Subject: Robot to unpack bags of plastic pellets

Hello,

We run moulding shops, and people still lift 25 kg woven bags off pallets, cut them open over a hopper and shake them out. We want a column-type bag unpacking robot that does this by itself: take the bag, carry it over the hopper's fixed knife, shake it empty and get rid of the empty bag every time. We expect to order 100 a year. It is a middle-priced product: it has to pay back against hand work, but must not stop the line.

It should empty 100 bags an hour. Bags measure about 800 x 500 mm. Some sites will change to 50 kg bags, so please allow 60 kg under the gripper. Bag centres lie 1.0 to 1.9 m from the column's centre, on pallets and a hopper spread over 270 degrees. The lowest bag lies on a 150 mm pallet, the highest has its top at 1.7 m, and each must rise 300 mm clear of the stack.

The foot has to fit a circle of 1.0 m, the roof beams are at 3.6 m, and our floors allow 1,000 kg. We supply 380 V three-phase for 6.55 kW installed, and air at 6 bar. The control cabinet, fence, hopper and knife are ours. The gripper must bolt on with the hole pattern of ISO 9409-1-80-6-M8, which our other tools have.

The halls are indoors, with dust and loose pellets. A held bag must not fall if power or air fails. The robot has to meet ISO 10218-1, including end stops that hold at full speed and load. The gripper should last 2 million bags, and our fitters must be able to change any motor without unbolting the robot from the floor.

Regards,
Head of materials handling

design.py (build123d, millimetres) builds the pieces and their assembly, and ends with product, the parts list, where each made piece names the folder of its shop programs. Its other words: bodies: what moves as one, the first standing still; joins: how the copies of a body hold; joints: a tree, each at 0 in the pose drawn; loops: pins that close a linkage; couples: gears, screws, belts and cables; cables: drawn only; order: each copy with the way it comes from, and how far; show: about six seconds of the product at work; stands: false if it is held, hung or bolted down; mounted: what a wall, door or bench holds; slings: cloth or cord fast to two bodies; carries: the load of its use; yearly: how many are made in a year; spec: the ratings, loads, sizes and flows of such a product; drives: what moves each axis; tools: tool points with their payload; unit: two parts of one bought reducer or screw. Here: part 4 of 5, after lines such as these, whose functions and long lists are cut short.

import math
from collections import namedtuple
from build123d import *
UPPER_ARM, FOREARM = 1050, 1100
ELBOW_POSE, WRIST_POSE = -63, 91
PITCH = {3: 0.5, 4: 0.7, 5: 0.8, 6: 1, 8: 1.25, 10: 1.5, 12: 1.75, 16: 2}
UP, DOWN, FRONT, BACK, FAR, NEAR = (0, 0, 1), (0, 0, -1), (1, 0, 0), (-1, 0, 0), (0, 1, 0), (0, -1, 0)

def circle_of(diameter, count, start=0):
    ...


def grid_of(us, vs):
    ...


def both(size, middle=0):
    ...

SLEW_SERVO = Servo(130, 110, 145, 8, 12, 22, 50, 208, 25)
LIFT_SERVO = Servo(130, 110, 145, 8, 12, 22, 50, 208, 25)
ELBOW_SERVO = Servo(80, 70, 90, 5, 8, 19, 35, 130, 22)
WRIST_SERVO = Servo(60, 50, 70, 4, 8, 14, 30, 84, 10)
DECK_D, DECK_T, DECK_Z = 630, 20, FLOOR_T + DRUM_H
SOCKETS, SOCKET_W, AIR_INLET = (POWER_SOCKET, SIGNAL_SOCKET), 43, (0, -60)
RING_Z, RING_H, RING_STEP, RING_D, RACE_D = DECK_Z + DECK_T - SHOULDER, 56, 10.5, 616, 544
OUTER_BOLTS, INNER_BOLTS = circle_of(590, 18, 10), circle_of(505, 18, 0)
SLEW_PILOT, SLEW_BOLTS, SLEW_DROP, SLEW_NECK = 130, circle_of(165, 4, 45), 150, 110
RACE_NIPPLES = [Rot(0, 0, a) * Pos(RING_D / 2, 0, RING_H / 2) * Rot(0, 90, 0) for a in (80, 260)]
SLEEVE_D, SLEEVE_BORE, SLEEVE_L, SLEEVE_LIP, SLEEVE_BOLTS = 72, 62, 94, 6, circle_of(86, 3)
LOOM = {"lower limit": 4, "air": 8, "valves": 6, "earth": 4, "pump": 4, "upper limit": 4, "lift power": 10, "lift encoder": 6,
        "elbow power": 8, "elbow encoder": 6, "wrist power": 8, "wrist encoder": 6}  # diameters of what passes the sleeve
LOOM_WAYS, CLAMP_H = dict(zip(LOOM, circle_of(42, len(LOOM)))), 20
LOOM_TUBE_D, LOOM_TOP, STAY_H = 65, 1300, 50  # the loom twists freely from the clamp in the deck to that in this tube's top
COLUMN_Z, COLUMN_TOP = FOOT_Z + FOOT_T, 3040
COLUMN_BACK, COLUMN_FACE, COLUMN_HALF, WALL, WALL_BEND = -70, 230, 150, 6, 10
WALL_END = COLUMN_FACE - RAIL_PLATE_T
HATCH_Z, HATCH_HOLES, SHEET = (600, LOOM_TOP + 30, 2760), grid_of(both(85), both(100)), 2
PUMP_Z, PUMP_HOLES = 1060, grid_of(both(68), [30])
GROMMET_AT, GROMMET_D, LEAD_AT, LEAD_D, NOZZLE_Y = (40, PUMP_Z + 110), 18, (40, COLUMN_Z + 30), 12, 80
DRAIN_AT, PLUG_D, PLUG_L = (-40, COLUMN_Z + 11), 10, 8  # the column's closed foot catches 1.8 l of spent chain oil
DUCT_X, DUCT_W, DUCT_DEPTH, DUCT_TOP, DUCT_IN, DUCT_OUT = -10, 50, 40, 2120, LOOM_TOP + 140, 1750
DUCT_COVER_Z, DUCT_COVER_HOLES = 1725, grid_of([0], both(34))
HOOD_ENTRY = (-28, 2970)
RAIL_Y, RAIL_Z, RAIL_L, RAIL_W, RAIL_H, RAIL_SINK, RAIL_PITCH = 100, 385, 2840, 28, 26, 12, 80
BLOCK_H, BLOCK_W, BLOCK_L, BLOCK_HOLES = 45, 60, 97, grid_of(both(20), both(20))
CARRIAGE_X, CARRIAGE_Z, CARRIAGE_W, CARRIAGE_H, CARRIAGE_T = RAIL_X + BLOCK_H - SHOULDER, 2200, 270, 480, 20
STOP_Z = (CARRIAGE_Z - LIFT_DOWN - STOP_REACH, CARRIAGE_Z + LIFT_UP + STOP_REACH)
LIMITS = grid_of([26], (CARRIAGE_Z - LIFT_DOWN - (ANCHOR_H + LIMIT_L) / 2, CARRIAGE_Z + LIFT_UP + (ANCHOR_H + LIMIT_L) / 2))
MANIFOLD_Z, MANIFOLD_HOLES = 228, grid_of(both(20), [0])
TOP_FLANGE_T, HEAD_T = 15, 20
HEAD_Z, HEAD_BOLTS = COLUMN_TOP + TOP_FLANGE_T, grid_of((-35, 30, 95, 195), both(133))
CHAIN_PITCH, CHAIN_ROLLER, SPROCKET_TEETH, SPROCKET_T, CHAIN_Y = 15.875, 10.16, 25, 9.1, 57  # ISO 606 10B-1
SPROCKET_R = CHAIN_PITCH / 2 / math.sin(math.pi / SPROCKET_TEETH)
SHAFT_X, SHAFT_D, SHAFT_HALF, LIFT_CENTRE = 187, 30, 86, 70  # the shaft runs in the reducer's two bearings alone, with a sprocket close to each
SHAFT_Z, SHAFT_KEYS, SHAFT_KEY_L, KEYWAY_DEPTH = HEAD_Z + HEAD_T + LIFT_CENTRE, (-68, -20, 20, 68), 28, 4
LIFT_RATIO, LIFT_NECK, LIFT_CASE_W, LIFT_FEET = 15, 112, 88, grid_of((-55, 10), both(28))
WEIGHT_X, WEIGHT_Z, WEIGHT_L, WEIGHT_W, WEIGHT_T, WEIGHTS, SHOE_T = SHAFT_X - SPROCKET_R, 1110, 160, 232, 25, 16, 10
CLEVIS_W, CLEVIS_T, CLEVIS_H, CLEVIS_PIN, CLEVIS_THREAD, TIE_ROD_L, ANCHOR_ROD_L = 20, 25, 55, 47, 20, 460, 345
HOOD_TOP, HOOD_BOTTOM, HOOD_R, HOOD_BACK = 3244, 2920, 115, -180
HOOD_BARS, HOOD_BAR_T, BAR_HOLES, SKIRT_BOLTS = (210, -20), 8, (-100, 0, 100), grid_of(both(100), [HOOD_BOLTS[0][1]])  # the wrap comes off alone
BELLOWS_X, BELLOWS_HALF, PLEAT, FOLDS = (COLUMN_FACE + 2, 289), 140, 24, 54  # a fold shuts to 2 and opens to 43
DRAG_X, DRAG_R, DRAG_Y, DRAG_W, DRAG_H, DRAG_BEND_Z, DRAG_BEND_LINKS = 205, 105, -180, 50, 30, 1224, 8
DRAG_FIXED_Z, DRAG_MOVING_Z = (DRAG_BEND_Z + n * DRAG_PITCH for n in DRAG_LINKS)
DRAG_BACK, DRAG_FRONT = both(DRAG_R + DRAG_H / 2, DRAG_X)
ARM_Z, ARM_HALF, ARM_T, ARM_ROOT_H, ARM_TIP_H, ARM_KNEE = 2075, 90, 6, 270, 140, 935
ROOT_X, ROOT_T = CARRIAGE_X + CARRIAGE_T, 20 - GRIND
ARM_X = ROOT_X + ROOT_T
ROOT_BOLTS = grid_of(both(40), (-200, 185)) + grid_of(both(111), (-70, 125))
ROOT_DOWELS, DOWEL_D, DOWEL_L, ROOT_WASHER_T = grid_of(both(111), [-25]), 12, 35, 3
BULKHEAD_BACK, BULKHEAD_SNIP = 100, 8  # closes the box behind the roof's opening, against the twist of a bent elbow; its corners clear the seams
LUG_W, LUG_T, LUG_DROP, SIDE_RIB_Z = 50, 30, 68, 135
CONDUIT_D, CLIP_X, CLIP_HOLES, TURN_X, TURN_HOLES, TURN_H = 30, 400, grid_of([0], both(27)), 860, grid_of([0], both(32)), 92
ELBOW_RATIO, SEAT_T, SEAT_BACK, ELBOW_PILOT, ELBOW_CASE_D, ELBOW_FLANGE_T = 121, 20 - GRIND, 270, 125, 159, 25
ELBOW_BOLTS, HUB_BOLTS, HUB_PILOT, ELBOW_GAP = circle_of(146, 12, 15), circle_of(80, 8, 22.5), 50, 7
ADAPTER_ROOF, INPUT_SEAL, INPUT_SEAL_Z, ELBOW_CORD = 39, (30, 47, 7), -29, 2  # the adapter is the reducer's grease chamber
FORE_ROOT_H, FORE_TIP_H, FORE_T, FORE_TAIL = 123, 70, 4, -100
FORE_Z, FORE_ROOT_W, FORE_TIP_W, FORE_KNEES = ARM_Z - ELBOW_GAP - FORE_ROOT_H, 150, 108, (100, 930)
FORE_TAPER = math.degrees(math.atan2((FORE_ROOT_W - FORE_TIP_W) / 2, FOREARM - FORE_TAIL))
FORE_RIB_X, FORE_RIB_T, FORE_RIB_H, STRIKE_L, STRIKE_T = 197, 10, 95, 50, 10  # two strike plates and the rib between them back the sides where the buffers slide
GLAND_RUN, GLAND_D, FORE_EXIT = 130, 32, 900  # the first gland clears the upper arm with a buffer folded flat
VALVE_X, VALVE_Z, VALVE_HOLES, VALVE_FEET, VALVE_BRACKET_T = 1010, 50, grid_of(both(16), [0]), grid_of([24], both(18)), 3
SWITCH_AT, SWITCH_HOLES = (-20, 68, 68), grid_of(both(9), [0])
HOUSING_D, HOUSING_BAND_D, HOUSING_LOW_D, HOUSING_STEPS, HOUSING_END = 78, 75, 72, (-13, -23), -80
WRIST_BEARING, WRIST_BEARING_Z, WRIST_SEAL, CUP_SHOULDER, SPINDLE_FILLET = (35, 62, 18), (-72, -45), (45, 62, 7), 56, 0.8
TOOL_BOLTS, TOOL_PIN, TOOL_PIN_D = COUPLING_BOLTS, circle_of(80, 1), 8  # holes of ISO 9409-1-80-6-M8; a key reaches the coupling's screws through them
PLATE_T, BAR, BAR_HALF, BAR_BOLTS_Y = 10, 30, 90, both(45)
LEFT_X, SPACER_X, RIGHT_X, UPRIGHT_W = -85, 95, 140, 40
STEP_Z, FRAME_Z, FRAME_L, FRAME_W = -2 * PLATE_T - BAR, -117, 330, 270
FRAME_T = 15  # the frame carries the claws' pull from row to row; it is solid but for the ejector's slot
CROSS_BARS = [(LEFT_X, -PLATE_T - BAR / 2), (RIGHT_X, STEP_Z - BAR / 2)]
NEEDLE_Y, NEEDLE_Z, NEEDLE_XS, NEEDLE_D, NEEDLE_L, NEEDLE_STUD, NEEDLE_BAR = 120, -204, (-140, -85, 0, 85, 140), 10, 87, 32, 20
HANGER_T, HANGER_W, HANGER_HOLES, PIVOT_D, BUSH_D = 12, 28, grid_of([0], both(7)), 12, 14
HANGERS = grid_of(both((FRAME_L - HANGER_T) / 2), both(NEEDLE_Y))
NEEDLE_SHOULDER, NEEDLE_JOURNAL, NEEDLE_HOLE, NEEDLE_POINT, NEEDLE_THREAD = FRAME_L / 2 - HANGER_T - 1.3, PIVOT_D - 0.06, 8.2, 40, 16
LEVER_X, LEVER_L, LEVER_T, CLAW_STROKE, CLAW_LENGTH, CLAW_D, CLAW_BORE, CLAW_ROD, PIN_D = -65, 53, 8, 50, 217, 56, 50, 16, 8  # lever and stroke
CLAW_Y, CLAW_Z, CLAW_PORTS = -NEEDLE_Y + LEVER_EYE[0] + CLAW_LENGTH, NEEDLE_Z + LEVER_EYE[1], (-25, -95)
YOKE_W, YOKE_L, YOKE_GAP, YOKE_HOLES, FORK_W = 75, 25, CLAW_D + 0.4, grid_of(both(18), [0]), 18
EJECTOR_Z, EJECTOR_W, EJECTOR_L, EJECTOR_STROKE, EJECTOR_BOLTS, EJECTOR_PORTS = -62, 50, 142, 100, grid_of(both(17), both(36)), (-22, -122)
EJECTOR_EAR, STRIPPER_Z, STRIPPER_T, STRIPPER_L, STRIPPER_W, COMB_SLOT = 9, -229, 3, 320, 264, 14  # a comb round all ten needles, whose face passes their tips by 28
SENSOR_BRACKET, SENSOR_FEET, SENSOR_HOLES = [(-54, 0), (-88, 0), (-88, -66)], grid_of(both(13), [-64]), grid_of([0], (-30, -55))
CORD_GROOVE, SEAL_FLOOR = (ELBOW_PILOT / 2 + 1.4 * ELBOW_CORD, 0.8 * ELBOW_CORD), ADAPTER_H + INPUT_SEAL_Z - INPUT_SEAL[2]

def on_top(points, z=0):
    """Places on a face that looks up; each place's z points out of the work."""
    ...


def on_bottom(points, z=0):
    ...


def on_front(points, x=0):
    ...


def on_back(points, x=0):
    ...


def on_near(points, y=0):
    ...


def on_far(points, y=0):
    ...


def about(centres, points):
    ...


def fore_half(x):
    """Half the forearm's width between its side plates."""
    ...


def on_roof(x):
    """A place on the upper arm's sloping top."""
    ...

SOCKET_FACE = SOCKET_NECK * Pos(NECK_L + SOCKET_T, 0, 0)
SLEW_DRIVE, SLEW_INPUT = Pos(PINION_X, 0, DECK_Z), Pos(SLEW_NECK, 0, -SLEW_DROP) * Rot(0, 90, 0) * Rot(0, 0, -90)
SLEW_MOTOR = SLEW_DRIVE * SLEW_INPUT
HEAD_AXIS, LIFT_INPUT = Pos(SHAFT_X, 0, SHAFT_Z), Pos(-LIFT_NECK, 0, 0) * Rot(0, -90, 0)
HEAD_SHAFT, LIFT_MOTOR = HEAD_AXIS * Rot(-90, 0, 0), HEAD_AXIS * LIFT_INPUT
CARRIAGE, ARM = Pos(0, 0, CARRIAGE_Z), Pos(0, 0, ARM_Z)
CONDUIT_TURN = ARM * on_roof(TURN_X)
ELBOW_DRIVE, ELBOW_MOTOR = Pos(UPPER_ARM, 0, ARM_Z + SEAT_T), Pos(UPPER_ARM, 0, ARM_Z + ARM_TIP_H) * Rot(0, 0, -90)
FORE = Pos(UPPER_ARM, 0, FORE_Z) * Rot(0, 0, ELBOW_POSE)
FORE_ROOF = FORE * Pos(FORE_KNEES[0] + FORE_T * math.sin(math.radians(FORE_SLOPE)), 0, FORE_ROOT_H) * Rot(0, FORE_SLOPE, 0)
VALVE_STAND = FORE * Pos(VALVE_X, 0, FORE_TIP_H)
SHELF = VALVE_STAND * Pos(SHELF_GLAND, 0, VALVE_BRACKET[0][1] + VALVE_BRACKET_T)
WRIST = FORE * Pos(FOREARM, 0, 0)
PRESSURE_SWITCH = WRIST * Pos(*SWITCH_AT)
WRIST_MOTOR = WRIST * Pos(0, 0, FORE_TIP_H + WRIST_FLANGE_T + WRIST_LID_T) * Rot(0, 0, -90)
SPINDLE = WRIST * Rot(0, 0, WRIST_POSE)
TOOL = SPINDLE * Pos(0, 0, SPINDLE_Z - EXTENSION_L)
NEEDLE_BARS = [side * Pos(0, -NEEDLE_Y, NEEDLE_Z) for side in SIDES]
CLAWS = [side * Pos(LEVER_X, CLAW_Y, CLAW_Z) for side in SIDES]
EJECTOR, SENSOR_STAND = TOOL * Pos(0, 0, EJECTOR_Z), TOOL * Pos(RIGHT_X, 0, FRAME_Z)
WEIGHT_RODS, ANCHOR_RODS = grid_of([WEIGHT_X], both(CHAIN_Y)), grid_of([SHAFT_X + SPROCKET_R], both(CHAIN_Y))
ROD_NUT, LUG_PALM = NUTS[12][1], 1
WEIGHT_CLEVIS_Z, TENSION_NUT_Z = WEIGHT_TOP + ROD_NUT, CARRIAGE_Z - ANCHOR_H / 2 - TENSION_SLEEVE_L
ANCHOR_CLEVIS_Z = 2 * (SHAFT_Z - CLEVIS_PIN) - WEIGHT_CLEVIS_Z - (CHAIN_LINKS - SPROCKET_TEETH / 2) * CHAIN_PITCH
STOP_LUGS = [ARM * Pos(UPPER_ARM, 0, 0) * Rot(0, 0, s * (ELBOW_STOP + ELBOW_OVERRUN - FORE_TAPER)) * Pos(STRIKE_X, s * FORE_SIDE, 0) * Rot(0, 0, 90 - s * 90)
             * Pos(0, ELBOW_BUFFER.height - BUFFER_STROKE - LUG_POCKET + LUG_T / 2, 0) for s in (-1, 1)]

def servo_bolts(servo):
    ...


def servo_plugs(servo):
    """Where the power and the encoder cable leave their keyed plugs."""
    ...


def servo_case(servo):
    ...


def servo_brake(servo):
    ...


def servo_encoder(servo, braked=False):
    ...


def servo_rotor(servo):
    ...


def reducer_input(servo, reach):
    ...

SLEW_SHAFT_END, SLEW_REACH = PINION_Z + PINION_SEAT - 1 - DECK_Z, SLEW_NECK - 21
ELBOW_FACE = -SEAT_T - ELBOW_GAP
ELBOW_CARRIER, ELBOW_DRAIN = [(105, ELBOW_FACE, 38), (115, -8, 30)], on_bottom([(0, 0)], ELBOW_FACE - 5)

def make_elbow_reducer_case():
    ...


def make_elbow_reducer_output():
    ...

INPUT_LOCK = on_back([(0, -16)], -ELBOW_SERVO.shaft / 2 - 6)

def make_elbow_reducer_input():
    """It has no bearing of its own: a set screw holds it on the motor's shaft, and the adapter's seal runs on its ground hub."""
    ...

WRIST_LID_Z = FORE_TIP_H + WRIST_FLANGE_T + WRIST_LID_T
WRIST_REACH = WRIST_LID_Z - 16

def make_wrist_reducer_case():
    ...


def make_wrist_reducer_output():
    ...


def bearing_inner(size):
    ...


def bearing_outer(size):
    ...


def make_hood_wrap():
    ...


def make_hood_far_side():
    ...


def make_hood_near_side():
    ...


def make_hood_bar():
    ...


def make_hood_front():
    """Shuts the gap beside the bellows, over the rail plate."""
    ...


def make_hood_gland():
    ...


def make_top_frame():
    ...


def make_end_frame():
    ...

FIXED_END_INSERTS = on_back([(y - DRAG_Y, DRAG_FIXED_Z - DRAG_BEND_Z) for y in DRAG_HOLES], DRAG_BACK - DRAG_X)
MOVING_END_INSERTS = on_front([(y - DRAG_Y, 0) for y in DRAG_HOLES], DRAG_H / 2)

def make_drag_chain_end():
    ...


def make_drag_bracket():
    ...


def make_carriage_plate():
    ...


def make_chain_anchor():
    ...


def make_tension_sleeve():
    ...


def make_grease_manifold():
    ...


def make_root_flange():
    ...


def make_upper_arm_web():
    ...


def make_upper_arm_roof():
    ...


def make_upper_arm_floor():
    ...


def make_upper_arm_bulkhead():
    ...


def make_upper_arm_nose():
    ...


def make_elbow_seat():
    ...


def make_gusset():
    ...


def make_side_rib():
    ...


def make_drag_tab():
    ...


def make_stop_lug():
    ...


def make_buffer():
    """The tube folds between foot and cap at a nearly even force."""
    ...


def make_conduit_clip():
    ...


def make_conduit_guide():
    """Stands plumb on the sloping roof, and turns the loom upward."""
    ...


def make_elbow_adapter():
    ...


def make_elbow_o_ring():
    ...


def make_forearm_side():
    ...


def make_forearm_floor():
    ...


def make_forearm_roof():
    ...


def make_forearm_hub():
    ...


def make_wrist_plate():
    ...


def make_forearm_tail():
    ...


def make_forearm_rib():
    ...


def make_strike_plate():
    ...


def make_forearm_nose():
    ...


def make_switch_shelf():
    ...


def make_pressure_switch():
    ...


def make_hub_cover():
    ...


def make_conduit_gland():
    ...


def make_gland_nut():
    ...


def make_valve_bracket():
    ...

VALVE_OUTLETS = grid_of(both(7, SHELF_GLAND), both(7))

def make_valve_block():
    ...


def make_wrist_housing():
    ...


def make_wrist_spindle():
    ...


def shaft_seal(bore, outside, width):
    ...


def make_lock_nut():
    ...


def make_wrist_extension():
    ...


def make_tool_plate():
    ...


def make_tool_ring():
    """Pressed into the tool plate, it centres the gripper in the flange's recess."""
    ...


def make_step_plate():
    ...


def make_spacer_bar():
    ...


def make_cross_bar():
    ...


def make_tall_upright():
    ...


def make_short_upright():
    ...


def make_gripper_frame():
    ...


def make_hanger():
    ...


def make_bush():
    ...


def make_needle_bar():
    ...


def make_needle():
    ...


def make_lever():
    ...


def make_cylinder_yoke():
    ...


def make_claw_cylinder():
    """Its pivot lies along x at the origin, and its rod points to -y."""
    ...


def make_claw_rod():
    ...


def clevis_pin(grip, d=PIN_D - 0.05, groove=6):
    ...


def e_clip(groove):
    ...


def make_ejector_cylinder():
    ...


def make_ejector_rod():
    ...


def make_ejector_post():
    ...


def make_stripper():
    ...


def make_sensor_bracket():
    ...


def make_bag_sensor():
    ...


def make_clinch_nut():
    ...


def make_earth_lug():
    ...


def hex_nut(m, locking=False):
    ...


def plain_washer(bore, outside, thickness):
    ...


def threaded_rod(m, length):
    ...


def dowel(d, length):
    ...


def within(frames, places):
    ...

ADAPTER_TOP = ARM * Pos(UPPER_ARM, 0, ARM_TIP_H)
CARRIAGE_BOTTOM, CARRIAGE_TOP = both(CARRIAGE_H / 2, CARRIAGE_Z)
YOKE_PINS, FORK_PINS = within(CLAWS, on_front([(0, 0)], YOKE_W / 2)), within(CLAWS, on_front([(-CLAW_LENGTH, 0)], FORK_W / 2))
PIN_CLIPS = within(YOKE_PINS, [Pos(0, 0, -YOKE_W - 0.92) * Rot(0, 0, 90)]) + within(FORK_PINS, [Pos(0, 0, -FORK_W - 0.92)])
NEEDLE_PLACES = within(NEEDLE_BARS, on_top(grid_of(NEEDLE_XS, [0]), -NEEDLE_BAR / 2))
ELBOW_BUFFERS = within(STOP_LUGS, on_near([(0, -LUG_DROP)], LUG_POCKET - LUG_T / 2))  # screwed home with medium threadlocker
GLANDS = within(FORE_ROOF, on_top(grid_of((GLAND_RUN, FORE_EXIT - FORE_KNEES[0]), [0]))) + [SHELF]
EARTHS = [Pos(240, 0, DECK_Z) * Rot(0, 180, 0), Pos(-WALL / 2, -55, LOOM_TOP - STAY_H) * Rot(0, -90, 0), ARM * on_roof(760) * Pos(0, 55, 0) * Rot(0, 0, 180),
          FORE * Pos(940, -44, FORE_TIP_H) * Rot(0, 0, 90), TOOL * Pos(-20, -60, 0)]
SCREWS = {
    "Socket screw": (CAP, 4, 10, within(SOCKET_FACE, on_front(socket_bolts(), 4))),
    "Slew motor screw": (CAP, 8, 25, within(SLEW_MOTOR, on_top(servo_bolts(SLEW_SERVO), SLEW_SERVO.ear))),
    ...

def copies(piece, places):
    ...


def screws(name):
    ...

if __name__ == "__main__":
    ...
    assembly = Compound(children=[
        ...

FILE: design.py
        Pos(0, 0, HOOD_TOP) * make_hood_wrap(),  # Hood wrap-1
        Pos(0, -COLUMN_HALF, HOOD_TOP) * make_hood_near_side(),  # Hood near side-1
        Pos(0, COLUMN_HALF + SHEET, HOOD_TOP) * make_hood_far_side(),  # Hood far side-1
        *copies(make_hood_bar(), on_top(grid_of(HOOD_BARS, [0]), HOOD_TOP - SHEET)),  # Hood bar
        *copies(make_hood_front(), on_top(grid_of([COLUMN_FACE], both(COLUMN_HALF - 25)), HOOD_TOP)),  # Hood front
        on_near([HOOD_ENTRY], -COLUMN_HALF - SHEET)[0] * make_hood_gland(),  # Hood gland-1
        Pos(0, 0, HOOD_TOP) * make_top_frame(),  # Top frame-1
        *copies(make_end_frame(), [Pos(0, 0, z) for z in (COLUMN_Z, CARRIAGE_BOTTOM - SHEET, CARRIAGE_TOP)]),  # End frame
        Pos(DRAG_BACK, -COLUMN_HALF, DRAG_FIXED_Z) * make_drag_bracket(),  # Drag bracket-1
        CARRIAGE * Pos(ROOT_X, 0, 0) * make_carriage_plate(),  # Carriage plate-1
        CARRIAGE * Pos(CARRIAGE_X, 0, 0) * make_chain_anchor(),  # Chain anchor-1
        *copies(threaded_rod(12, ANCHOR_ROD_L), on_top(ANCHOR_RODS, ANCHOR_CLEVIS_Z + CLEVIS_THREAD)),  # Tension rod
        *copies(make_tension_sleeve(), on_top(ANCHOR_RODS, TENSION_NUT_Z)),  # Tension sleeve
        *copies(hex_nut(12), [p * Rot(0, 0, 30) for k in (1, 2) for p in on_top(ANCHOR_RODS, TENSION_NUT_Z - k * ROD_NUT)]),  # Tension nut
        CARRIAGE * Pos(ROOT_X, 0, MANIFOLD_Z) * make_grease_manifold(),  # Grease manifold-1
        CARRIAGE * Pos(ROOT_X, 0, 0) * make_root_flange(),  # Root flange-1
        *copies(dowel(DOWEL_D, DOWEL_L), within(CARRIAGE, on_back(ROOT_DOWELS, ARM_X))),  # Root dowel
        *copies(plain_washer(17, 30, ROOT_WASHER_T), within(CARRIAGE, on_front(ROOT_BOLTS, ARM_X))),  # Root washer
        *copies(make_upper_arm_web(), on_top(grid_of([0], both(ARM_HALF - ARM_T / 2)), ARM_Z)),  # Upper arm web
        ARM * make_upper_arm_roof(),  # Upper arm roof-1
        ARM * make_upper_arm_floor(),  # Upper arm floor-1
        ARM * Pos(UPPER_ARM, 0, 0) * make_upper_arm_nose(),  # Upper arm nose-1
        ARM * Pos(UPPER_ARM, 0, 0) * make_elbow_seat(),  # Elbow seat-1
        ARM * Pos(UPPER_ARM - BULKHEAD_BACK, 0, 0) * make_upper_arm_bulkhead(),  # Upper arm bulkhead-1
        ARM * Pos(ARM_X, 0, 0) * make_gusset(),  # Gusset-1
        *copies(make_side_rib(), [ARM * Pos(ARM_X, 0, SIDE_RIB_Z) * Rot(a, 0, 0) * Pos(0, ARM_HALF, 0) for a in (180, 0)]),  # Side rib
        Pos(DRAG_FRONT, 0, DRAG_MOVING_Z) * make_drag_tab(),  # Drag tab-1
        Pos(DRAG_X + DRAG_R, DRAG_Y, DRAG_MOVING_Z) * make_drag_chain_end(),  # Moving end link-1
        *copies(make_stop_lug(), STOP_LUGS),  # Stop lug
        *copies(make_buffer(), ELBOW_BUFFERS),  # Buffer
        ARM * on_roof(CLIP_X) * make_conduit_clip(),  # Conduit clip-1
        CONDUIT_TURN * make_conduit_guide(),  # Conduit guide-1
        ELBOW_DRIVE * make_elbow_reducer_case(),  # Elbow reducer case-1
        ELBOW_DRIVE * Rot(0, 0, ELBOW_POSE) * make_elbow_reducer_output(),  # Elbow reducer output-1
        ELBOW_MOTOR * make_elbow_reducer_input(),  # Elbow reducer input-1
        ELBOW_DRIVE * Pos(0, 0, ELBOW_FLANGE_T) * make_elbow_adapter(),  # Elbow adapter-1
        ELBOW_DRIVE * Pos(0, 0, ELBOW_FLANGE_T + CORD_GROOVE[1] / 2) * make_elbow_o_ring(),  # Elbow O-ring-1
        ADAPTER_TOP * on_bottom([(0, 0)], INPUT_SEAL_Z)[0] * shaft_seal(*INPUT_SEAL),  # Elbow seal-1
        ELBOW_MOTOR * servo_case(ELBOW_SERVO),  # Elbow motor-1
        ELBOW_MOTOR * servo_brake(ELBOW_SERVO),  # Elbow brake-1
        ELBOW_MOTOR * servo_encoder(ELBOW_SERVO, braked=True),  # Elbow encoder-1
        ELBOW_MOTOR * servo_rotor(ELBOW_SERVO),  # Elbow rotor-1
        *copies(make_forearm_side(), [FORE * Pos(FORE_TAIL, s * (FORE_ROOT_W - FORE_T) / 2, 0) * Rot(0, 0, -s * FORE_TAPER) for s in (-1, 1)]),  # Forearm side
        FORE * make_forearm_floor(),  # Forearm floor-1
        FORE_ROOF * make_forearm_roof(),  # Forearm roof-1
        FORE * Pos(0, 0, FORE_ROOT_H) * make_forearm_hub(),  # Forearm hub-1
        WRIST * Pos(0, 0, FORE_TIP_H) * make_wrist_plate(),  # Wrist plate-1
        FORE * Pos(FORE_TAIL, 0, 0) * make_forearm_tail(),  # Forearm tail-1
        FORE * Pos(FORE_RIB_X, 0, 0) * make_forearm_rib(),  # Forearm rib-1
        *copies(make_strike_plate(), [FORE * Pos(FORE_RIB_X, s * (fore_half(FORE_RIB_X) - STRIKE_T / 2), 0) * Rot(0, 0, -s * FORE_TAPER) for s in (-1, 1)]),  # Strike plate
        WRIST * make_forearm_nose(),  # Forearm nose-1
        WRIST * Pos(0, 0, SWITCH_AT[2]) * make_switch_shelf(),  # Switch shelf-1
        PRESSURE_SWITCH * make_pressure_switch(),  # Pressure switch-1
        FORE * make_hub_cover(),  # Hub cover-1
        *copies(make_conduit_gland(), GLANDS),  # Conduit gland
        SHELF * Pos(0, 0, -VALVE_BRACKET_T) * make_gland_nut(),  # Gland nut-1
        VALVE_STAND * make_valve_bracket(),  # Valve bracket-1
        VALVE_STAND * Pos(0, 0, VALVE_Z) * make_valve_block(),  # Valve block-1
        WRIST * make_wrist_housing(),  # Wrist housing-1
        *copies(bearing_outer(WRIST_BEARING), [WRIST * Pos(0, 0, z) for z in WRIST_BEARING_Z]),  # Wrist bearing outer
        *copies(bearing_inner(WRIST_BEARING), [WRIST * Pos(0, 0, z) for z in WRIST_BEARING_Z]),  # Wrist bearing inner
        WRIST * Pos(0, 0, HOUSING_END) * shaft_seal(*WRIST_SEAL),  # Wrist seal-1
        SPINDLE * make_wrist_spindle(),  # Wrist spindle-1
        SPINDLE * Pos(0, 0, WRIST_BEARING_Z[1] + WRIST_BEARING[2]) * make_lock_nut(),  # Lock nut-1
        WRIST * make_wrist_reducer_case(),  # Wrist reducer case-1
        SPINDLE * make_wrist_reducer_output(),  # Wrist reducer output-1
        WRIST_MOTOR * reducer_input(WRIST_SERVO, WRIST_REACH),  # Wrist reducer input-1
        WRIST_MOTOR * servo_case(WRIST_SERVO),  # Wrist motor-1
        WRIST_MOTOR * servo_encoder(WRIST_SERVO),  # Wrist encoder-1
        WRIST_MOTOR * servo_rotor(WRIST_SERVO),  # Wrist rotor-1
        TOOL * make_wrist_extension(),  # Wrist extension-1
        TOOL * on_top(TOOL_PIN, -8)[0] * dowel(TOOL_PIN_D, 20),  # Tool dowel-1
        TOOL * make_tool_plate(),  # Tool plate-1
        TOOL * make_tool_ring(),  # Tool ring-1
        TOOL * Pos(SPACER_X, 0, CROSS_BARS[0][1]) * make_spacer_bar(),  # Spacer bar-1
        TOOL * Pos(0, 0, STEP_Z) * make_step_plate(),  # Step plate-1
        *copies(make_cross_bar(), [TOOL * Pos(x, 0, z) for x, z in CROSS_BARS]),  # Cross bar
        *copies(hex_nut(8, locking=True), within(TOOL, on_bottom(grid_of([SPACER_X], BAR_BOLTS_Y), STEP_Z))),  # Spacer nut
        *copies(make_tall_upright(), within(TOOL, on_top(grid_of([LEFT_X], both(BAR_HALF + PLATE_T / 2)), FRAME_Z + FRAME_T))),  # Tall upright
        *copies(make_short_upright(), within(TOOL, on_top(grid_of([RIGHT_X], both(BAR_HALF + PLATE_T / 2)), FRAME_Z + FRAME_T))),  # Short upright
        TOOL * Pos(0, 0, FRAME_Z) * make_gripper_frame(),  # Gripper frame-1
        *copies(make_hanger(), [TOOL * Pos(x, y, NEEDLE_Z) * Rot(0, 0, 180 * (x > 0)) for x, y in HANGERS]),  # Hanger
        *copies(make_bush(), [TOOL * Pos(x, y, NEEDLE_Z) * Rot(0, math.copysign(90, -x), 0) * Pos(0, 0, HANGER_T / 2) for x, y in HANGERS]),  # Bush
        *copies(make_needle_bar(), NEEDLE_BARS),  # Needle bar
        *copies(make_lever(), within(NEEDLE_BARS, [Pos(LEVER_X, 0, 0)])),  # Lever
        *copies(make_needle(), NEEDLE_PLACES),  # Needle
        *copies(hex_nut(8, locking=True), within(NEEDLE_PLACES, [Pos(0, 0, NEEDLE_BAR)])),  # Needle nut
        *copies(make_cylinder_yoke(), CLAWS),  # Cylinder yoke
        *copies(make_claw_cylinder(), CLAWS),  # Claw cylinder
        *copies(make_claw_rod(), CLAWS),  # Claw rod
        *copies(clevis_pin(YOKE_W), YOKE_PINS),  # Yoke pin
        *copies(clevis_pin(FORK_W), FORK_PINS),  # Fork pin
        *copies(e_clip(6), PIN_CLIPS),  # Pin clip
        *copies(make_ejector_post(), within(EJECTOR, on_top(EJECTOR_BOLTS))),  # Ejector post
        EJECTOR * make_ejector_cylinder(),  # Ejector cylinder-1
        EJECTOR * make_ejector_rod(),  # Ejector rod-1
        TOOL * Pos(0, 0, STRIPPER_Z) * make_stripper(),  # Stripper-1
        SENSOR_STAND * make_sensor_bracket(),  # Sensor bracket-1
        SENSOR_STAND * Pos(0, SENSOR_BRACKET[1][0] + SHEET, 0) * make_bag_sensor(),  # Bag sensor-1
        *copies(make_earth_lug(), EARTHS),  # Earth lug
        *copies(make_clinch_nut(), on_far(about([(DUCT_X, DUCT_COVER_Z)], DUCT_COVER_HOLES), SHEET - COLUMN_HALF - DUCT_DEPTH)),  # Duct nut
        *screws("Earth screw"),  # Earth screw
        *screws("Service cover screw"),  # Service cover screw
        *screws("Wrap screw"),  # Wrap screw
        *screws("Skirt screw"),  # Skirt screw
        *screws("Socket screw"),  # Socket screw
        *screws("Slew motor screw"),  # Slew motor screw
        *screws("Slew reducer screw"),  # Slew reducer screw
        *screws("Pinion screw"),  # Pinion screw
        *screws("Ring screw"),  # Ring screw
        *screws("Turntable screw"),  # Turntable screw
        *screws("Sleeve screw"),  # Sleeve screw
        *screws("Pinion cover screw"),  # Pinion cover screw
        *screws("Foot screw"),  # Foot screw
        *screws("Rail screw"),  # Rail screw
        *screws("Stop screw"),  # Stop screw
        *screws("Switch screw"),  # Switch screw

        *screws("Hatch screw"),  # Hatch screw
        *screws("Pump screw"),  # Pump screw
        *screws("Duct screw"),  # Duct screw
        *screws("Shoe screw"),  # Shoe screw
        *screws("Clevis screw"),  # Clevis screw
        *screws("Head screw"),  # Head screw
        *screws("Head foot screw"),  # Head foot screw
        *screws("Sprocket screw"),  # Sprocket screw
        *screws("Lift motor screw"),  # Lift motor screw
        *screws("Hood screw"),  # Hood screw
        *screws("Cap screw"),  # Cap screw
        *screws("Foot frame screw"),  # Foot frame screw
        *screws("Frame screw"),  # Frame screw
        *screws("Drag bracket screw"),  # Drag bracket screw
        *screws("Fixed end screw"),  # Fixed end screw
        *screws("Moving end screw"),  # Moving end screw
        *screws("Block screw"),  # Block screw
        *screws("Chain anchor screw"),  # Chain anchor screw
        *screws("Manifold screw"),  # Manifold screw
        *screws("Root screw"),  # Root screw
        *screws("Clip screw"),  # Clip screw
        *screws("Elbow screw"),  # Elbow screw
        *screws("Input gear screw"),  # Input gear screw
        *screws("Elbow motor screw"),  # Elbow motor screw
        *screws("Hub screw"),  # Hub screw
        *screws("Hub cover screw"),  # Hub cover screw
        *screws("Valve bracket screw"),  # Valve bracket screw
        *screws("Valve screw"),  # Valve screw
        *screws("Pressure switch screw"),  # Pressure switch screw
        *screws("Wrist screw"),  # Wrist screw
        *screws("Wrist motor screw"),  # Wrist motor screw
        *screws("Coupling screw"),  # Coupling screw
        *screws("Tool screw"),  # Tool screw
        *screws("Cross bar screw"),  # Cross bar screw
        *screws("Spacer screw"),  # Spacer screw
        *screws("Eye screw"),  # Eye screw
        *screws("Upright screw"),  # Upright screw
        *screws("Hanger screw"),  # Hanger screw
        *screws("Yoke screw"),  # Yoke screw
        *screws("Ejector screw"),  # Ejector screw
        *screws("Stripper screw"),  # Stripper screw
        *screws("Sensor bracket screw"),  # Sensor bracket screw
        *screws("Sensor screw"),  # Sensor screw
    ])


def each(name, *numbers):
    """Copies by number: each("Rail", 2) is the first two, each("Buffer", 3, 4) the third to the fourth."""
    first, last = numbers if len(numbers) == 2 else (1, numbers[0] if numbers else len(SCREWS[name][3]) if name in SCREWS else 1)
    return [f"{name}-{k}" for k in range(first, last + 1)]


def listed(*names):
    return [copy for name in names for copy in (each(*name) if isinstance(name, tuple) else [name] if name[-1].isdigit() or name[0] == "@" else each(name))]


def point(frame, at=(0, 0, 0)):
    return [round(v, 4) for v in (frame * Pos(*at)).position]


def way(frame, along=UP):
    return [round(v, 6) for v in ((frame * Pos(*along)).position - frame.position).normalized()]


def put(*names, side=UP, travel=150):
    return {"put": listed(*names), "from": list(side), "travel": travel}


def begin(*names):
    return {"put": listed(*names)}


def group(name, *steps):
    return {"group": name, "steps": list(steps)}


def drive_in(*names):
    """Steps that put in these kinds of screw, one for each direction."""
    steps = {}
    for name in names:
        for copy, place in zip(each(name), SCREWS[name][3]):
            steps.setdefault((name, *way(place)), put(side=way(place), travel=SCREWS[name][2] + 15))["put"].append(copy)
    return list(steps.values())


def made(material, finish, *names, **more):
    return {name: {"folder": name.lower().replace(" ", "_"), "material": material, "finish": finish, **more} for name in names}


def bought(what, material, finish, grams, *threads, **more):
    return {"bought": what, "material": material, "finish": finish, "grams": grams, **({"threads": sum(threads, [])} if threads else {}), **more}


def tapped(places, d, depth, pitch=None, male=False):
    return [{"male": male, "d": d, "pitch": pitch or PITCH[d], "from": point(p), "to": point(p, (0, 0, -depth))} for p in places]


def motor_threads(servo, face):
    return tapped(within(face, on_top(servo_bolts(servo))), servo.screw, 2.25 * servo.screw)


def motor_pieces(axis, what, stator="black paint", **grams):
    finishes = {"motor": stator, "rotor": "steel"}
    return {f"{axis} {part}": bought(what, "steel" if part == "rotor" else "aluminium and steel", finishes.get(part, "black paint"), mass) for part, mass in grams.items()}


def reducer_pieces(axis, what, finish, grams, case_threads, output_threads, input_threads=()):
    return {f"{axis} reducer case": bought(what, "steel", finish, grams[0], *case_threads),
            f"{axis} reducer output": bought(what, "steel", "steel", grams[1], *output_threads),
            f"{axis} reducer input": bought(what, "steel", "steel", grams[2], *input_threads)}


def joined(how, first, *others):
    return [[a, b, how] for a in listed(first) for b in listed(*others)]


def paired(how, first, second):
    return [[a, b, how] for a, b in zip(listed(first), listed(second))]


def joint(name, kind, on, moves, frame, axis=UP, span=None):
    return {"name": name, "type": kind, "on": on, "moves": moves, "at": point(frame), "axis": way(frame, axis), **({"range": list(span)} if span else {})}


def via(body, at, along, frame=Pos()):
    return [body, point(frame, at), way(frame, along)]


def lane(path, a, b):
    """A path beside another: a and b across it, carried along without twist."""
    across, beside = Vector(1, 0, 0.01), []
    for body, at, along in path:
        across = (across - Vector(along) * across.dot(Vector(along))).normalized()
        beside.append([body, [round(v, 2) for v in Vector(at) + across * a + Vector(along).cross(across) * b], along])
    return beside


def cable(d, finish, *stretches):
    return {"d": d, "finish": finish, "through": sum(stretches, [])}


def lift_chain(y):
    """A 10B-1 roller chain from the carriage over its sprocket to the counterweight."""
    front, back, end = SHAFT_X + SPROCKET_R, WEIGHT_X, CLEVIS_PIN + CHAIN_PITCH
    return cable(CHAIN_ROLLER, "blackened steel", [
        via("upper arm", (front, y, ANCHOR_CLEVIS_Z + end), UP), via("column", (front, y, SHAFT_Z), UP), via("head shaft", (SHAFT_X, y, SHAFT_Z + SPROCKET_R), BACK),
        via("column", (back, y, SHAFT_Z), DOWN), via("counterweight", (back, y, WEIGHT_CLEVIS_Z + end), DOWN)])


def from_socket(y, z):
    return [via("base", (-14, y, z), BACK, SOCKET_FACE), via("base", (-75, y, z), BACK, SOCKET_FACE)]


def through_sleeve(name):
    return [via("base", (*LOOM_WAYS[name], DECK_Z - SLEEVE_LIP), UP), via("column", (*LOOM_WAYS[name], LOOM_TOP), UP)]


def fed(name, finish, start, *stretches):
    """A line from the socket plate over the slew motor, up through sleeve and tube, and on."""
    return cable(LOOM[name], finish, start, [via("base", (-225, -LOOM_WAYS[name][0], 55), (-1, 0, 0.3), SOCKET_FACE)], through_sleeve(name), *stretches)


def into_duct(x):
    return [via("column", (x, -90, DUCT_IN), (0, -1, 0.25)), via("column", (x, DUCT_Y, DUCT_IN + 75), UP)]


def earth(k, along):
    return [via(("base", "column", "upper arm", "forearm", "gripper")[k], (17, 0, 3.2), along, EARTHS[k])]


def into_plug(body, face, servo, which):
    return [via(body, servo_plugs(servo)[which], FAR, face)]


DUCT_Y, LEAD_X, TEE_X = -COLUMN_HALF - DUCT_DEPTH / 2 + 1, COLUMN_FACE + 3, -CLAW_D / 2 - 10
ARM_LANE_X, LIFT_LANE_X, ROOF_LANE = DUCT_X + 9, DUCT_X - 14, (0, 0, CONDUIT_D / 2 + 5)
ARM_LOOM = into_duct(ARM_LANE_X) + [
    via("column", (ARM_LANE_X, DUCT_Y + 4, DUCT_OUT - 45), UP), via("column", (48, DUCT_Y + 2, DUCT_OUT + 5), FRONT),
    via("column", (DRAG_X - DRAG_R, DRAG_Y, DRAG_FIXED_Z + 30), DOWN), via("column", (DRAG_X - DRAG_R, DRAG_Y, DRAG_BEND_Z), DOWN),
    via("column", (DRAG_X, DRAG_Y, DRAG_BEND_Z - DRAG_R), FRONT), via("column", (DRAG_X + DRAG_R, DRAG_Y, DRAG_BEND_Z), UP),
    via("upper arm", (DRAG_X + DRAG_R, DRAG_Y, DRAG_MOVING_Z + 40), UP), via("upper arm", (ARM_X + 32, -95, ARM_Z + ARM_ROOT_H + 22), (0.15, 1, 0))]
ROOF_RUN = [via("upper arm", ROOF_LANE, FRONT, ARM * on_roof(x)) for x in (CLIP_X - 14, TURN_X - 130)]
ELBOW_ARCH = [via("upper arm", (TURN_X, 0, CONDUIT_TURN.position.Z + TURN_H - 15), UP), via("upper arm", (880, -20, 2490), (0.25, -0.25, 1)),
              via("upper arm", (985, -88, 2568), (1, -0.75, -0.15)), via("forearm", (GLAND_RUN - 15, 0, 300), (0.15, 0, -1), FORE_ROOF),
              via("forearm", (0, 0, 8), DOWN, GLANDS[0])]
IN_FOREARM = [via("forearm", (0, 0, -10), DOWN, GLANDS[0]), via("forearm", (60, 0, -58), FRONT, GLANDS[0]), via("forearm", (-55, 0, -52), FRONT, GLANDS[1]),
              via("forearm", (0, 0, -9), UP, GLANDS[1]), via("forearm", (0, 0, 24), UP, GLANDS[1])]
OVER_ELBOW = [via("upper arm", ROOF_LANE, FRONT, ARM * on_roof(TURN_X - 58))] + ELBOW_ARCH + IN_FOREARM
TO_WRIST = ARM_LOOM + ROOF_RUN + OVER_ELBOW
LANES = circle_of(14.6, 6)
UP_TO_HOOD = [via("column", (LIFT_LANE_X, DUCT_Y, DUCT_TOP), UP), via("column", (HOOD_ENTRY[0], DUCT_Y, HOOD_ENTRY[1] - 230), UP),
              via("column", (HOOD_ENTRY[0], DUCT_Y - 30, HOOD_ENTRY[1] - 45), UP), via("column", (HOOD_ENTRY[0], -COLUMN_HALF - 7, HOOD_ENTRY[1]), FAR)]
LIFT_LOOM = into_duct(LIFT_LANE_X) + UP_TO_HOOD + [
    via("column", (HOOD_ENTRY[0], WALL + 4 - COLUMN_HALF, HOOD_ENTRY[1]), FAR), via("column", (HOOD_ENTRY[0] + 10, -97, COLUMN_TOP - 20), UP),
    via("column", (HOOD_ENTRY[0] + 10, -97, HEAD_Z + HEAD_T), UP)]
HOSE_SLEEVE = [via("forearm", (0, 0, 8), UP, SHELF), via("forearm", (-80, 3, 297), (1, 0.4, 0), WRIST), via("forearm", (15, 48, 132), (0.4, 0.4, -1), WRIST)]
HOSE_LOOP = HOSE_SLEEVE + [
    via("forearm", (42, 128, -75), (0, 0.8, -1), WRIST), via("forearm", (35, 265, -165), (0, 1, -0.65), WRIST), via("gripper", (335, 10, -30), (0, 1, -0.2), TOOL),
    via("gripper", (245, 45, 0), (-1, -0.2, 0.15), TOOL), via("gripper", (130, -25, 22), (-1, -0.75, 0.25), TOOL), via("gripper", (50, -88, 55), (-1, -0.7, 0), TOOL),
    via("gripper", (8, -112, -20), DOWN, TOOL)]
POWER, SIGNAL, AIR, EARTH = "black rubber", "dark grey plastic", "#f2b54a plastic", "#8fb22e plastic"
MOTOR_LINES = list(enumerate([("power", POWER, -27), ("encoder", SIGNAL, 27)]))


def valve_hose(k, *ending):
    return cable(6, AIR, [via("forearm", (*VALVE_OUTLETS[k], VALVE_Z + 24), UP, VALVE_STAND)], lane(HOSE_LOOP, *circle_of(9, 4)[k]), list(ending))


def into_tee(k, port, along):
    return via(f"cylinder {k}", Vector(TEE_X, CLAW_PORTS[port], 0) - Vector(along) * 6, along, CLAWS[k - 1])


def cross_hose(port):
    """Joins the like ports of the two claw cylinders, one hose before the ejector and one behind; the first one's spare tee legs are plugged."""
    y, z = 42 * (2 * port - 1), CLAW_Z - 44 - 8 * port
    return cable(6, AIR, [via("cylinder 2", (TEE_X, CLAW_PORTS[port], -6), DOWN, CLAWS[1]), via("gripper", (60, y, z), BACK, TOOL),
                          via("gripper", (-60, y, z), BACK, TOOL), into_tee(1, port, UP)])


def pilot_hose(k):
    """Air at the release port opens the check valve on the gripping port."""
    return cable(4, AIR, [via(f"cylinder {k}", (TEE_X, y, 0), NEAR, CLAWS[k - 1]) for y in (CLAW_PORTS[0] - 6, CLAW_PORTS[1] + 8)])


def into_limit(k):
    y, z = LIMITS[k]
    return [via("column", (LEAD_X, y + 22, z + (20 if k else -20)), DOWN if k else UP), via("column", (LEAD_X, y + 8, z), NEAR)]


def oil_line(side):
    y, z = GROMMET_AT
    return cable(4, "white plastic", [
        via("column", (COLUMN_BACK - 45, y + 2 * side, PUMP_Z + 67), UP), via("column", (COLUMN_BACK, y + 2 * side, z + 2), FRONT), via("column", (-42, y + 3 * side, z + 40), UP),
        via("column", (-42, y + 3 * side, DUCT_IN), UP), via("column", (-6, 90 * side, DUCT_OUT), UP),
        via("column", (-6, 90 * side, HEAD_Z + HEAD_T), UP), via("column", (40, NOZZLE_Y * side, HEAD_Z + HEAD_T + 24), FRONT), via("column", (WEIGHT_X - 5, NOZZLE_Y * side, HEAD_Z + HEAD_T + 12), FRONT)])


CABLES = [
    *[lift_chain(y) for y in both(CHAIN_Y)],
    *[cable(LOOM[f"lift {line}"], finish, from_socket(y, -12), [via("base", (30 + 55 * k, 50, DECK_Z - 22), (0.3, -1, 0))], into_plug("base", SLEW_MOTOR, SLEW_SERVO, k))
      for k, (line, finish, y) in MOTOR_LINES],
    *[fed(f"lift {line}", finish, from_socket(y, 5), lane(LIFT_LOOM, 8 * k - 3, 0), [via("column", (-26 - 45 * k, -128, SHAFT_Z - 26), (-0.3 - k, -0.3, 1))],
          into_plug("column", LIFT_MOTOR, LIFT_SERVO, k)) for k, (line, finish, y) in MOTOR_LINES],
    fed("lower limit", SIGNAL, from_socket(34, -14), [
        via("column", (20, 25, LOOM_TOP + 30), FAR), via("column", (20, 50, LOOM_TOP), DOWN), via("column", (20, 50, LEAD_AT[1] + 40), DOWN),
        via("column", (70, 32, LEAD_AT[1]), FRONT), via("column", (WALL_END - 8, *LEAD_AT), FRONT), via("column", (LEAD_X, *LEAD_AT), FRONT),
        via("column", (LEAD_X + 12, LEAD_AT[0] + 3, LEAD_AT[1] + 18), UP), via("column", (LEAD_X, LIMITS[0][0] + 22, LEAD_AT[1] + 55), UP)], into_limit(0)),
    fed("upper limit", SIGNAL, from_socket(20, -14), lane(LIFT_LOOM, 3, 6), [
        via("column", (30, -92, SHAFT_Z - 48), FRONT), via("column", (150, -92, SHAFT_Z - 56), FRONT), via("column", (205, -80, SHAFT_Z - 58), (1, 0.2, -0.2)),
        via("column", (LEAD_X, -74, HEAD_Z - 5), DOWN), via("column", (LEAD_X, -10, STOP_Z[1] + 72), FAR), via("column", (LEAD_X, 48, STOP_Z[1] + 25), DOWN)], into_limit(1)),
    *[fed(f"elbow {line}", finish, from_socket(y, 20), lane(ARM_LOOM + ROOF_RUN, *LANES[k]),
          [via("upper arm", (0, -36 - 9 * k, 22), FRONT, CONDUIT_TURN), via("upper arm", (945, -15, 2255 + 12 * k), (0.4, 0.3, 1))],
          into_plug("upper arm", ELBOW_MOTOR, ELBOW_SERVO, k)) for k, (line, finish, y) in MOTOR_LINES],
    *[fed(f"wrist {line}", finish, from_socket(y, 32), lane(TO_WRIST, *LANES[2 + k]),
          [via("forearm", (-25, 46, 72 + 20 * k), FRONT, VALVE_STAND), via("forearm", (18, 26, 65 + 24 * k), (0.35, -1, 0), VALVE_STAND)],
          into_plug("forearm", WRIST_MOTOR, WRIST_SERVO, k)) for k, (line, finish, y) in MOTOR_LINES],
    fed("air", AIR, [via("base", (x, *AIR_INLET), BACK, SOCKET_FACE) for x in (-18, -75)], lane(TO_WRIST, *LANES[4]), [via("forearm", (-58, -12, VALVE_Z - 5), FRONT, VALVE_STAND)]),
    fed("valves", SIGNAL, from_socket(27, 38), lane(TO_WRIST, *LANES[5]), [via("forearm", (-58, 12, VALVE_Z - 5), FRONT, VALVE_STAND)]),
    *[valve_hose(k, via("gripper", (0, -85 + 15 * k, EJECTOR_PORTS[k] + 18 + 20 * k), (0, 0.6 - 0.4 * k, -1), EJECTOR),
                 via("gripper", (0, -EJECTOR_W / 2 - 14, EJECTOR_PORTS[k]), FAR, EJECTOR)) for k in (0, 1)],
    *[valve_hose(2 + k, via("gripper", (14 + 8 * k, -100, FRAME_Z + 5), DOWN, TOOL), via("gripper", (65, -112 - 7 * k, FRAME_Z - 14), FRONT, TOOL),
                 via("gripper", (110 + 5 * k, -100, CLAW_Z), (0.1, 1, 0), TOOL), into_tee(2, k, FRONT)) for k in (0, 1)],
    *[cross_hose(port) for port in (0, 1)],
    *[pilot_hose(k) for k in (1, 2)],
    cable(3, SIGNAL, [via("forearm", (-12, 0, VALVE_Z + 14), UP, VALVE_STAND)], HOSE_LOOP[:-3],
          [via("gripper", (205, 0, -70), (-0.2, -0.3, -1), TOOL), via("gripper", (180, -35, FRAME_Z - 25), (-0.6, -0.2, -1), TOOL), via("gripper", (0, -74, -40), NEAR, SENSOR_STAND)]),
    fed("pump", SIGNAL, from_socket(36, 38), [via("column", (-20, 36, LOOM_TOP + 25), (-0.5, 1, 0)), via("column", (-32, 52, LOOM_TOP - 20), DOWN),
          via("column", (COLUMN_BACK, GROMMET_AT[0], GROMMET_AT[1] - 2), BACK), via("column", (COLUMN_BACK - 22, 42, PUMP_Z + 55), DOWN)]),
    *[oil_line(side) for side in (-1, 1)],
    *[cable(4, "white plastic", [via("upper arm", (ROOT_X + 8, s * y, MANIFOLD_Z + 21), UP, CARRIAGE), via("upper arm", (ROOT_X + 8, s * 95, MANIFOLD_Z + 110 - y), (0, s, 0), CARRIAGE),
                                 via("upper arm", (ROOT_X + 4, s * 146, MANIFOLD_Z), DOWN, CARRIAGE), via("upper arm", (CARRIAGE_X, s * 148, z + 22), (-0.4, 0, -1), CARRIAGE),
                                 via("upper arm", (CARRIAGE_X - 12, s * (RAIL_Y + BLOCK_W / 2), z), (0, -s, 0), CARRIAGE)]) for s in (-1, 1) for y, z in ((50, 160), (35, -160))],
    cable(4, AIR, [via("forearm", (-14, 28, VALVE_Z - 10), FAR, VALVE_STAND), via("forearm", (-35, -12, 46), (1, 0.3, 0), PRESSURE_SWITCH),
                   via("forearm", (0, 16, 43), (0.3, 1, 0), PRESSURE_SWITCH), via("forearm", (2, 33, 26), DOWN, PRESSURE_SWITCH), via("forearm", (0, 16, 10), NEAR, PRESSURE_SWITCH)]),
    cable(3, SIGNAL, [via("forearm", (-14, 28, VALVE_Z - 19), FAR, VALVE_STAND), via("forearm", (-15, 0, 25), FRONT, PRESSURE_SWITCH)]),
    cable(4, EARTH, from_socket(-27, -24), [via("base", (60, 150, DECK_Z - 25), (1, -0.6, 0))], earth(0, BACK)),
    cable(4, EARTH, earth(0, FRONT), [via("base", (110, -35, DECK_Z - 15), BACK), via("base", (12, -15, DECK_Z - 35), (-0.6, 1, 0))], through_sleeve("earth"),
          [via("column", (-30, -20, LOOM_TOP + 45), NEAR)], earth(1, BACK)),
    cable(4, EARTH, earth(1, FRONT), ARM_LOOM, ROOF_RUN[:1], [via("upper arm", ROOF_LANE, FRONT, ARM * on_roof(660))], earth(2, BACK)),
    cable(4, EARTH, earth(2, FRONT), [via("upper arm", (0, 36, 10), NEAR, ARM * on_roof(726))], OVER_ELBOW, [via("forearm", (925, -4, FORE_TIP_H + 42), (1, -0.2, -0.3), FORE)], earth(3, BACK)),
    cable(3, EARTH, earth(3, FRONT), [via("forearm", (-72, -22, 70), UP, VALVE_STAND), via("forearm", (-4, 0, -12), UP, SHELF)], lane(HOSE_LOOP[:-1], 4.6, 4.6), earth(4, BACK)),
    # Corrugated conduit round the looms, and spiral wrap round the gripper's tubes
    cable(20, "#dcc3a8 plastic", UP_TO_HOOD), cable(CONDUIT_D, POWER, ROOF_RUN), cable(CONDUIT_D, POWER, ELBOW_ARCH), cable(24, POWER, HOSE_SLEEVE),
    cable(17, AIR, HOSE_LOOP[len(HOSE_SLEEVE) - 1:]),
]

S235, DC01, ALUMINIUM = "mild steel S235", "steel DC01", "aluminium 6061-T6"
ORANGE, CREAM, DARK = "#ee8a1c paint", "#e0cdb4 paint", "#25282d paint"
RING = "preloaded four-point slewing ring bearing 616 x 444 x 56 with pilots, ground inner teeth module 6 x 76, sealed"
GUIDE = f"profile rail and carriage 30, standard, {RAIL_L} long, 38.7 kN"
ABSORBER = "hydraulic shock absorber M25 x 1.5, stroke 25, 340 J in an emergency stop"
BELLOWS = f"folding way cover 280 x 57, {FOLDS} folds, coated fabric with rail-riding PVC stiffeners"
TAPER = "taper roller bearing 32007, 35 x 62 x 18"
CLAW = "round air cylinder 50 x 50 with rear pivot, rod fork, push-in tees and a pilot-operated check valve with hand vent on the rod end's port, 1178 N out and 1057 N in at 6 bar"
EJECT = "compact air cylinder 32 x 100 with non-rotating rod and rear flange, 483 N at 6 bar"
PIECES = {
    **made(S235, DARK, "Floor plate", "Drum", "Base rib", "Stop post", "Deck", "Socket neck", "Socket plate", "Weight plate", "Weight end plate"),
    **made(S235, CREAM, "Turntable", "Foot flange", "Column near half", "Column far half", "Rail plate", "Top flange", "Guide bar", "Head plate",
           "Loom tube", "Tube stay", "Parking pad", "Datum strip"),
    **made(DC01, CREAM, "Cable duct", "Duct cover", "Hatch cover", "Drag bracket", "Pinion cover"),
    **made(DC01, ORANGE, "Hood wrap", "Hood near side", "Hood far side", "Hood front", "Hub cover", "Valve bracket"),
    **made(DC01, DARK, "Top frame", "End frame", "Service cover"),
    **made(S235, ORANGE, "Carriage plate", "Root flange", "Upper arm web", "Upper arm roof", "Upper arm floor", "Upper arm nose", "Elbow seat", "Gusset", "Side rib",
           "Drag tab", "Stop lug", "Forearm side", "Forearm floor", "Forearm roof", "Forearm hub", "Wrist plate", "Forearm tail", "Forearm nose", "Forearm rib", "Switch shelf", "Hood bar",
           "Upper arm bulkhead", "Strike plate"),
    **made(S235, "blackened steel", "Pinion washer", "Lift stop", "Tension sleeve"),
    **made("steel C45", "blackened steel", "Chain clevis", "Chain anchor", "Head shaft"),
    **made("alloy steel 42CrMo4", "blackened steel", "Slew pinion"),
    **made("steel C45", ORANGE, "Wrist housing"),
    **made("steel C45", "zinc steel", "Wrist spindle"),
    **made("acetal (POM)", "white plastic", "Cable sleeve", "Weight shoe"),
    **made("PETG", "#ddd5c0 plastic", "Conduit guide"),
    **made(ALUMINIUM, "aluminium", "Elbow adapter", "Wrist extension", "Tool plate", "Tool ring", "Spacer bar", "Step plate", "Cross bar", "Tall upright", "Short upright",
           "Gripper frame", "Hanger", "Cylinder yoke"),
    **made("stainless steel 304", "stainless steel", "Needle bar", "Lever", "Stripper", "Sensor bracket"),
    **made("stainless steel 420", "stainless steel", "Needle", threads=tapped([Pos(0, 0, NEEDLE_STUD)], 8, NEEDLE_THREAD, male=True)),
    **motor_pieces("Slew", "AC servo motor 130 flange, 380 V 2.3 kW, 15 N m at 1500 rpm, 24 V brake 16 N m, absolute encoder", motor=8700, rotor=3400, brake=2300, encoder=400),
    **motor_pieces("Lift", "AC servo motor 130 flange, 380 V 3.1 kW, 15 N m at 2000 rpm, 24 V brake 16 N m, absolute encoder", motor=8700, rotor=3600, brake=2300, encoder=400),
    **motor_pieces("Elbow", "AC servo motor 80 flange, 220 V 0.75 kW, 2.4 N m at 3000 rpm, 24 V brake 3.2 N m, absolute encoder", motor=1900, rotor=750, brake=800, encoder=150),
    **motor_pieces("Wrist", "AC servo motor 60 flange, 220 V 0.4 kW, 1.27 N m at 3000 rpm, absolute encoder", "aluminium", motor=820, rotor=320, encoder=160),
    **reducer_pieces("Slew", "right-angle planetary reducer size 142, 30:1, 450 N m, 810 N m peak, splined shaft DIN 5480 W40", "dark grey paint", (16000, 4750, 250),
                     [tapped(on_top(SLEW_BOLTS), 10, 20), motor_threads(SLEW_SERVO, SLEW_INPUT)], [tapped([Pos(0, 0, SLEW_SHAFT_END)], 12, 28)]),
    **reducer_pieces("Lift", "hypoid reducer 15:1, 230 N m, 350 N m peak, hollow shaft 30 in two bearings for 5 kN each", "dark grey paint", (9100, 1700, 230),
                     [tapped(on_bottom(LIFT_FEET, -LIFT_CENTRE), 10, 18), motor_threads(LIFT_SERVO, LIFT_INPUT)], []),
    **reducer_pieces("Elbow", "cycloidal reducer size 42, 121:1, 412 N m, sealed main bearings for 1660 N m, 3320 N m in an emergency stop", "blackened steel", (2100, 4000, 220),
                     [], [tapped(on_bottom(HUB_BOLTS, ELBOW_FACE), 10, 21), tapped(ELBOW_DRAIN, PLUG_D, PLUG_L + 3, 1)], [tapped(INPUT_LOCK, 5, 6)]),
    **reducer_pieces("Wrist", "planetary reducer size 64, 80:1, 70 N m, 110 N m peak, round input flange, splined shaft DIN 5480 W16", ORANGE, (1300, 480, 130), [motor_threads(WRIST_SERVO, Pos(0, 0, WRIST_LID_Z))], []),
    "Slewing ring outer": bought(RING, "steel", "blackened steel", 21000, tapped(RACE_NIPPLES, 8, 8, 1)),
    "Slewing ring inner": bought(RING, "steel", "blackened steel", 22000, tapped(on_top(INNER_BOLTS, RING_H), 12, 25)),
    "Rail": bought(GUIDE, "bearing steel", "ground steel", 12700),
    "Rail block": bought(GUIDE, "bearing steel", "ground steel", 880, tapped(on_front(BLOCK_HOLES, BLOCK_H), 8, 12)),
    "Sprocket": bought("sprocket 10B-1, 25 teeth, bore 30, keyway 8", "steel C45", "steel", 1480, tapped(on_front([(0, 15)], 40), 8, 22)),
    "Shaft key": bought("parallel key DIN 6885 A 8 x 7 x 28", "steel C45", "steel", 12),
    "Wrist bearing inner": bought(TAPER, "bearing steel", "ground steel", 110),
    "Wrist bearing outer": bought(TAPER, "bearing steel", "ground steel", 60),
    "Wrist seal": bought("shaft seal DIN 3760 45 x 62 x 7", "rubber NBR", "black rubber", 14),
    "Elbow seal": bought("shaft seal DIN 3760 30 x 47 x 7", "rubber NBR", "black rubber", 10),
    "Elbow O-ring": {"bought": f"ORING {ELBOW_PILOT}x{ELBOW_CORD}", "material": "rubber NBR"},
    "Grease nipple": bought("straight cone-head grease nipple M8 x 1", "steel", "zinc steel", 4.4, tapped([Pos()], 8, 5.5, 1, True)),
    "Screw plug": bought("taper screw plug DIN906 M10x1, steel, hexagon socket 5", S235, "blackened steel", 3.9, tapped([Pos()], PLUG_D, PLUG_L, 1, True)),
    "Parking plug": bought("soft dished plug for a 50 mm hole", "TPE", "#9a968a plastic", 9),
    "Lock nut": bought("self-locking bearing nut M35 x 1.5", "steel", "steel", 70, tapped([Pos(0, 0, 8)], WRIST_BEARING[0], 8, 1.5)),
    "Bellows below": bought(BELLOWS, "fabric", "#232a36 rubber", 1500, flexible=True),
    "Bellows above": bought(BELLOWS, "fabric", "#232a36 rubber", 1500, flexible=True),
    "Drag chain": bought("drag chain 25 x 42, radius 105, 45 links", "PA6", "black plastic", 1370, tapped(FIXED_END_INSERTS, 5, 6), flexible=True),
    "Moving end link": bought("end link for a drag chain 25 x 42", "PA6", "black plastic", 10, tapped(MOVING_END_INSERTS, 5, 6)),
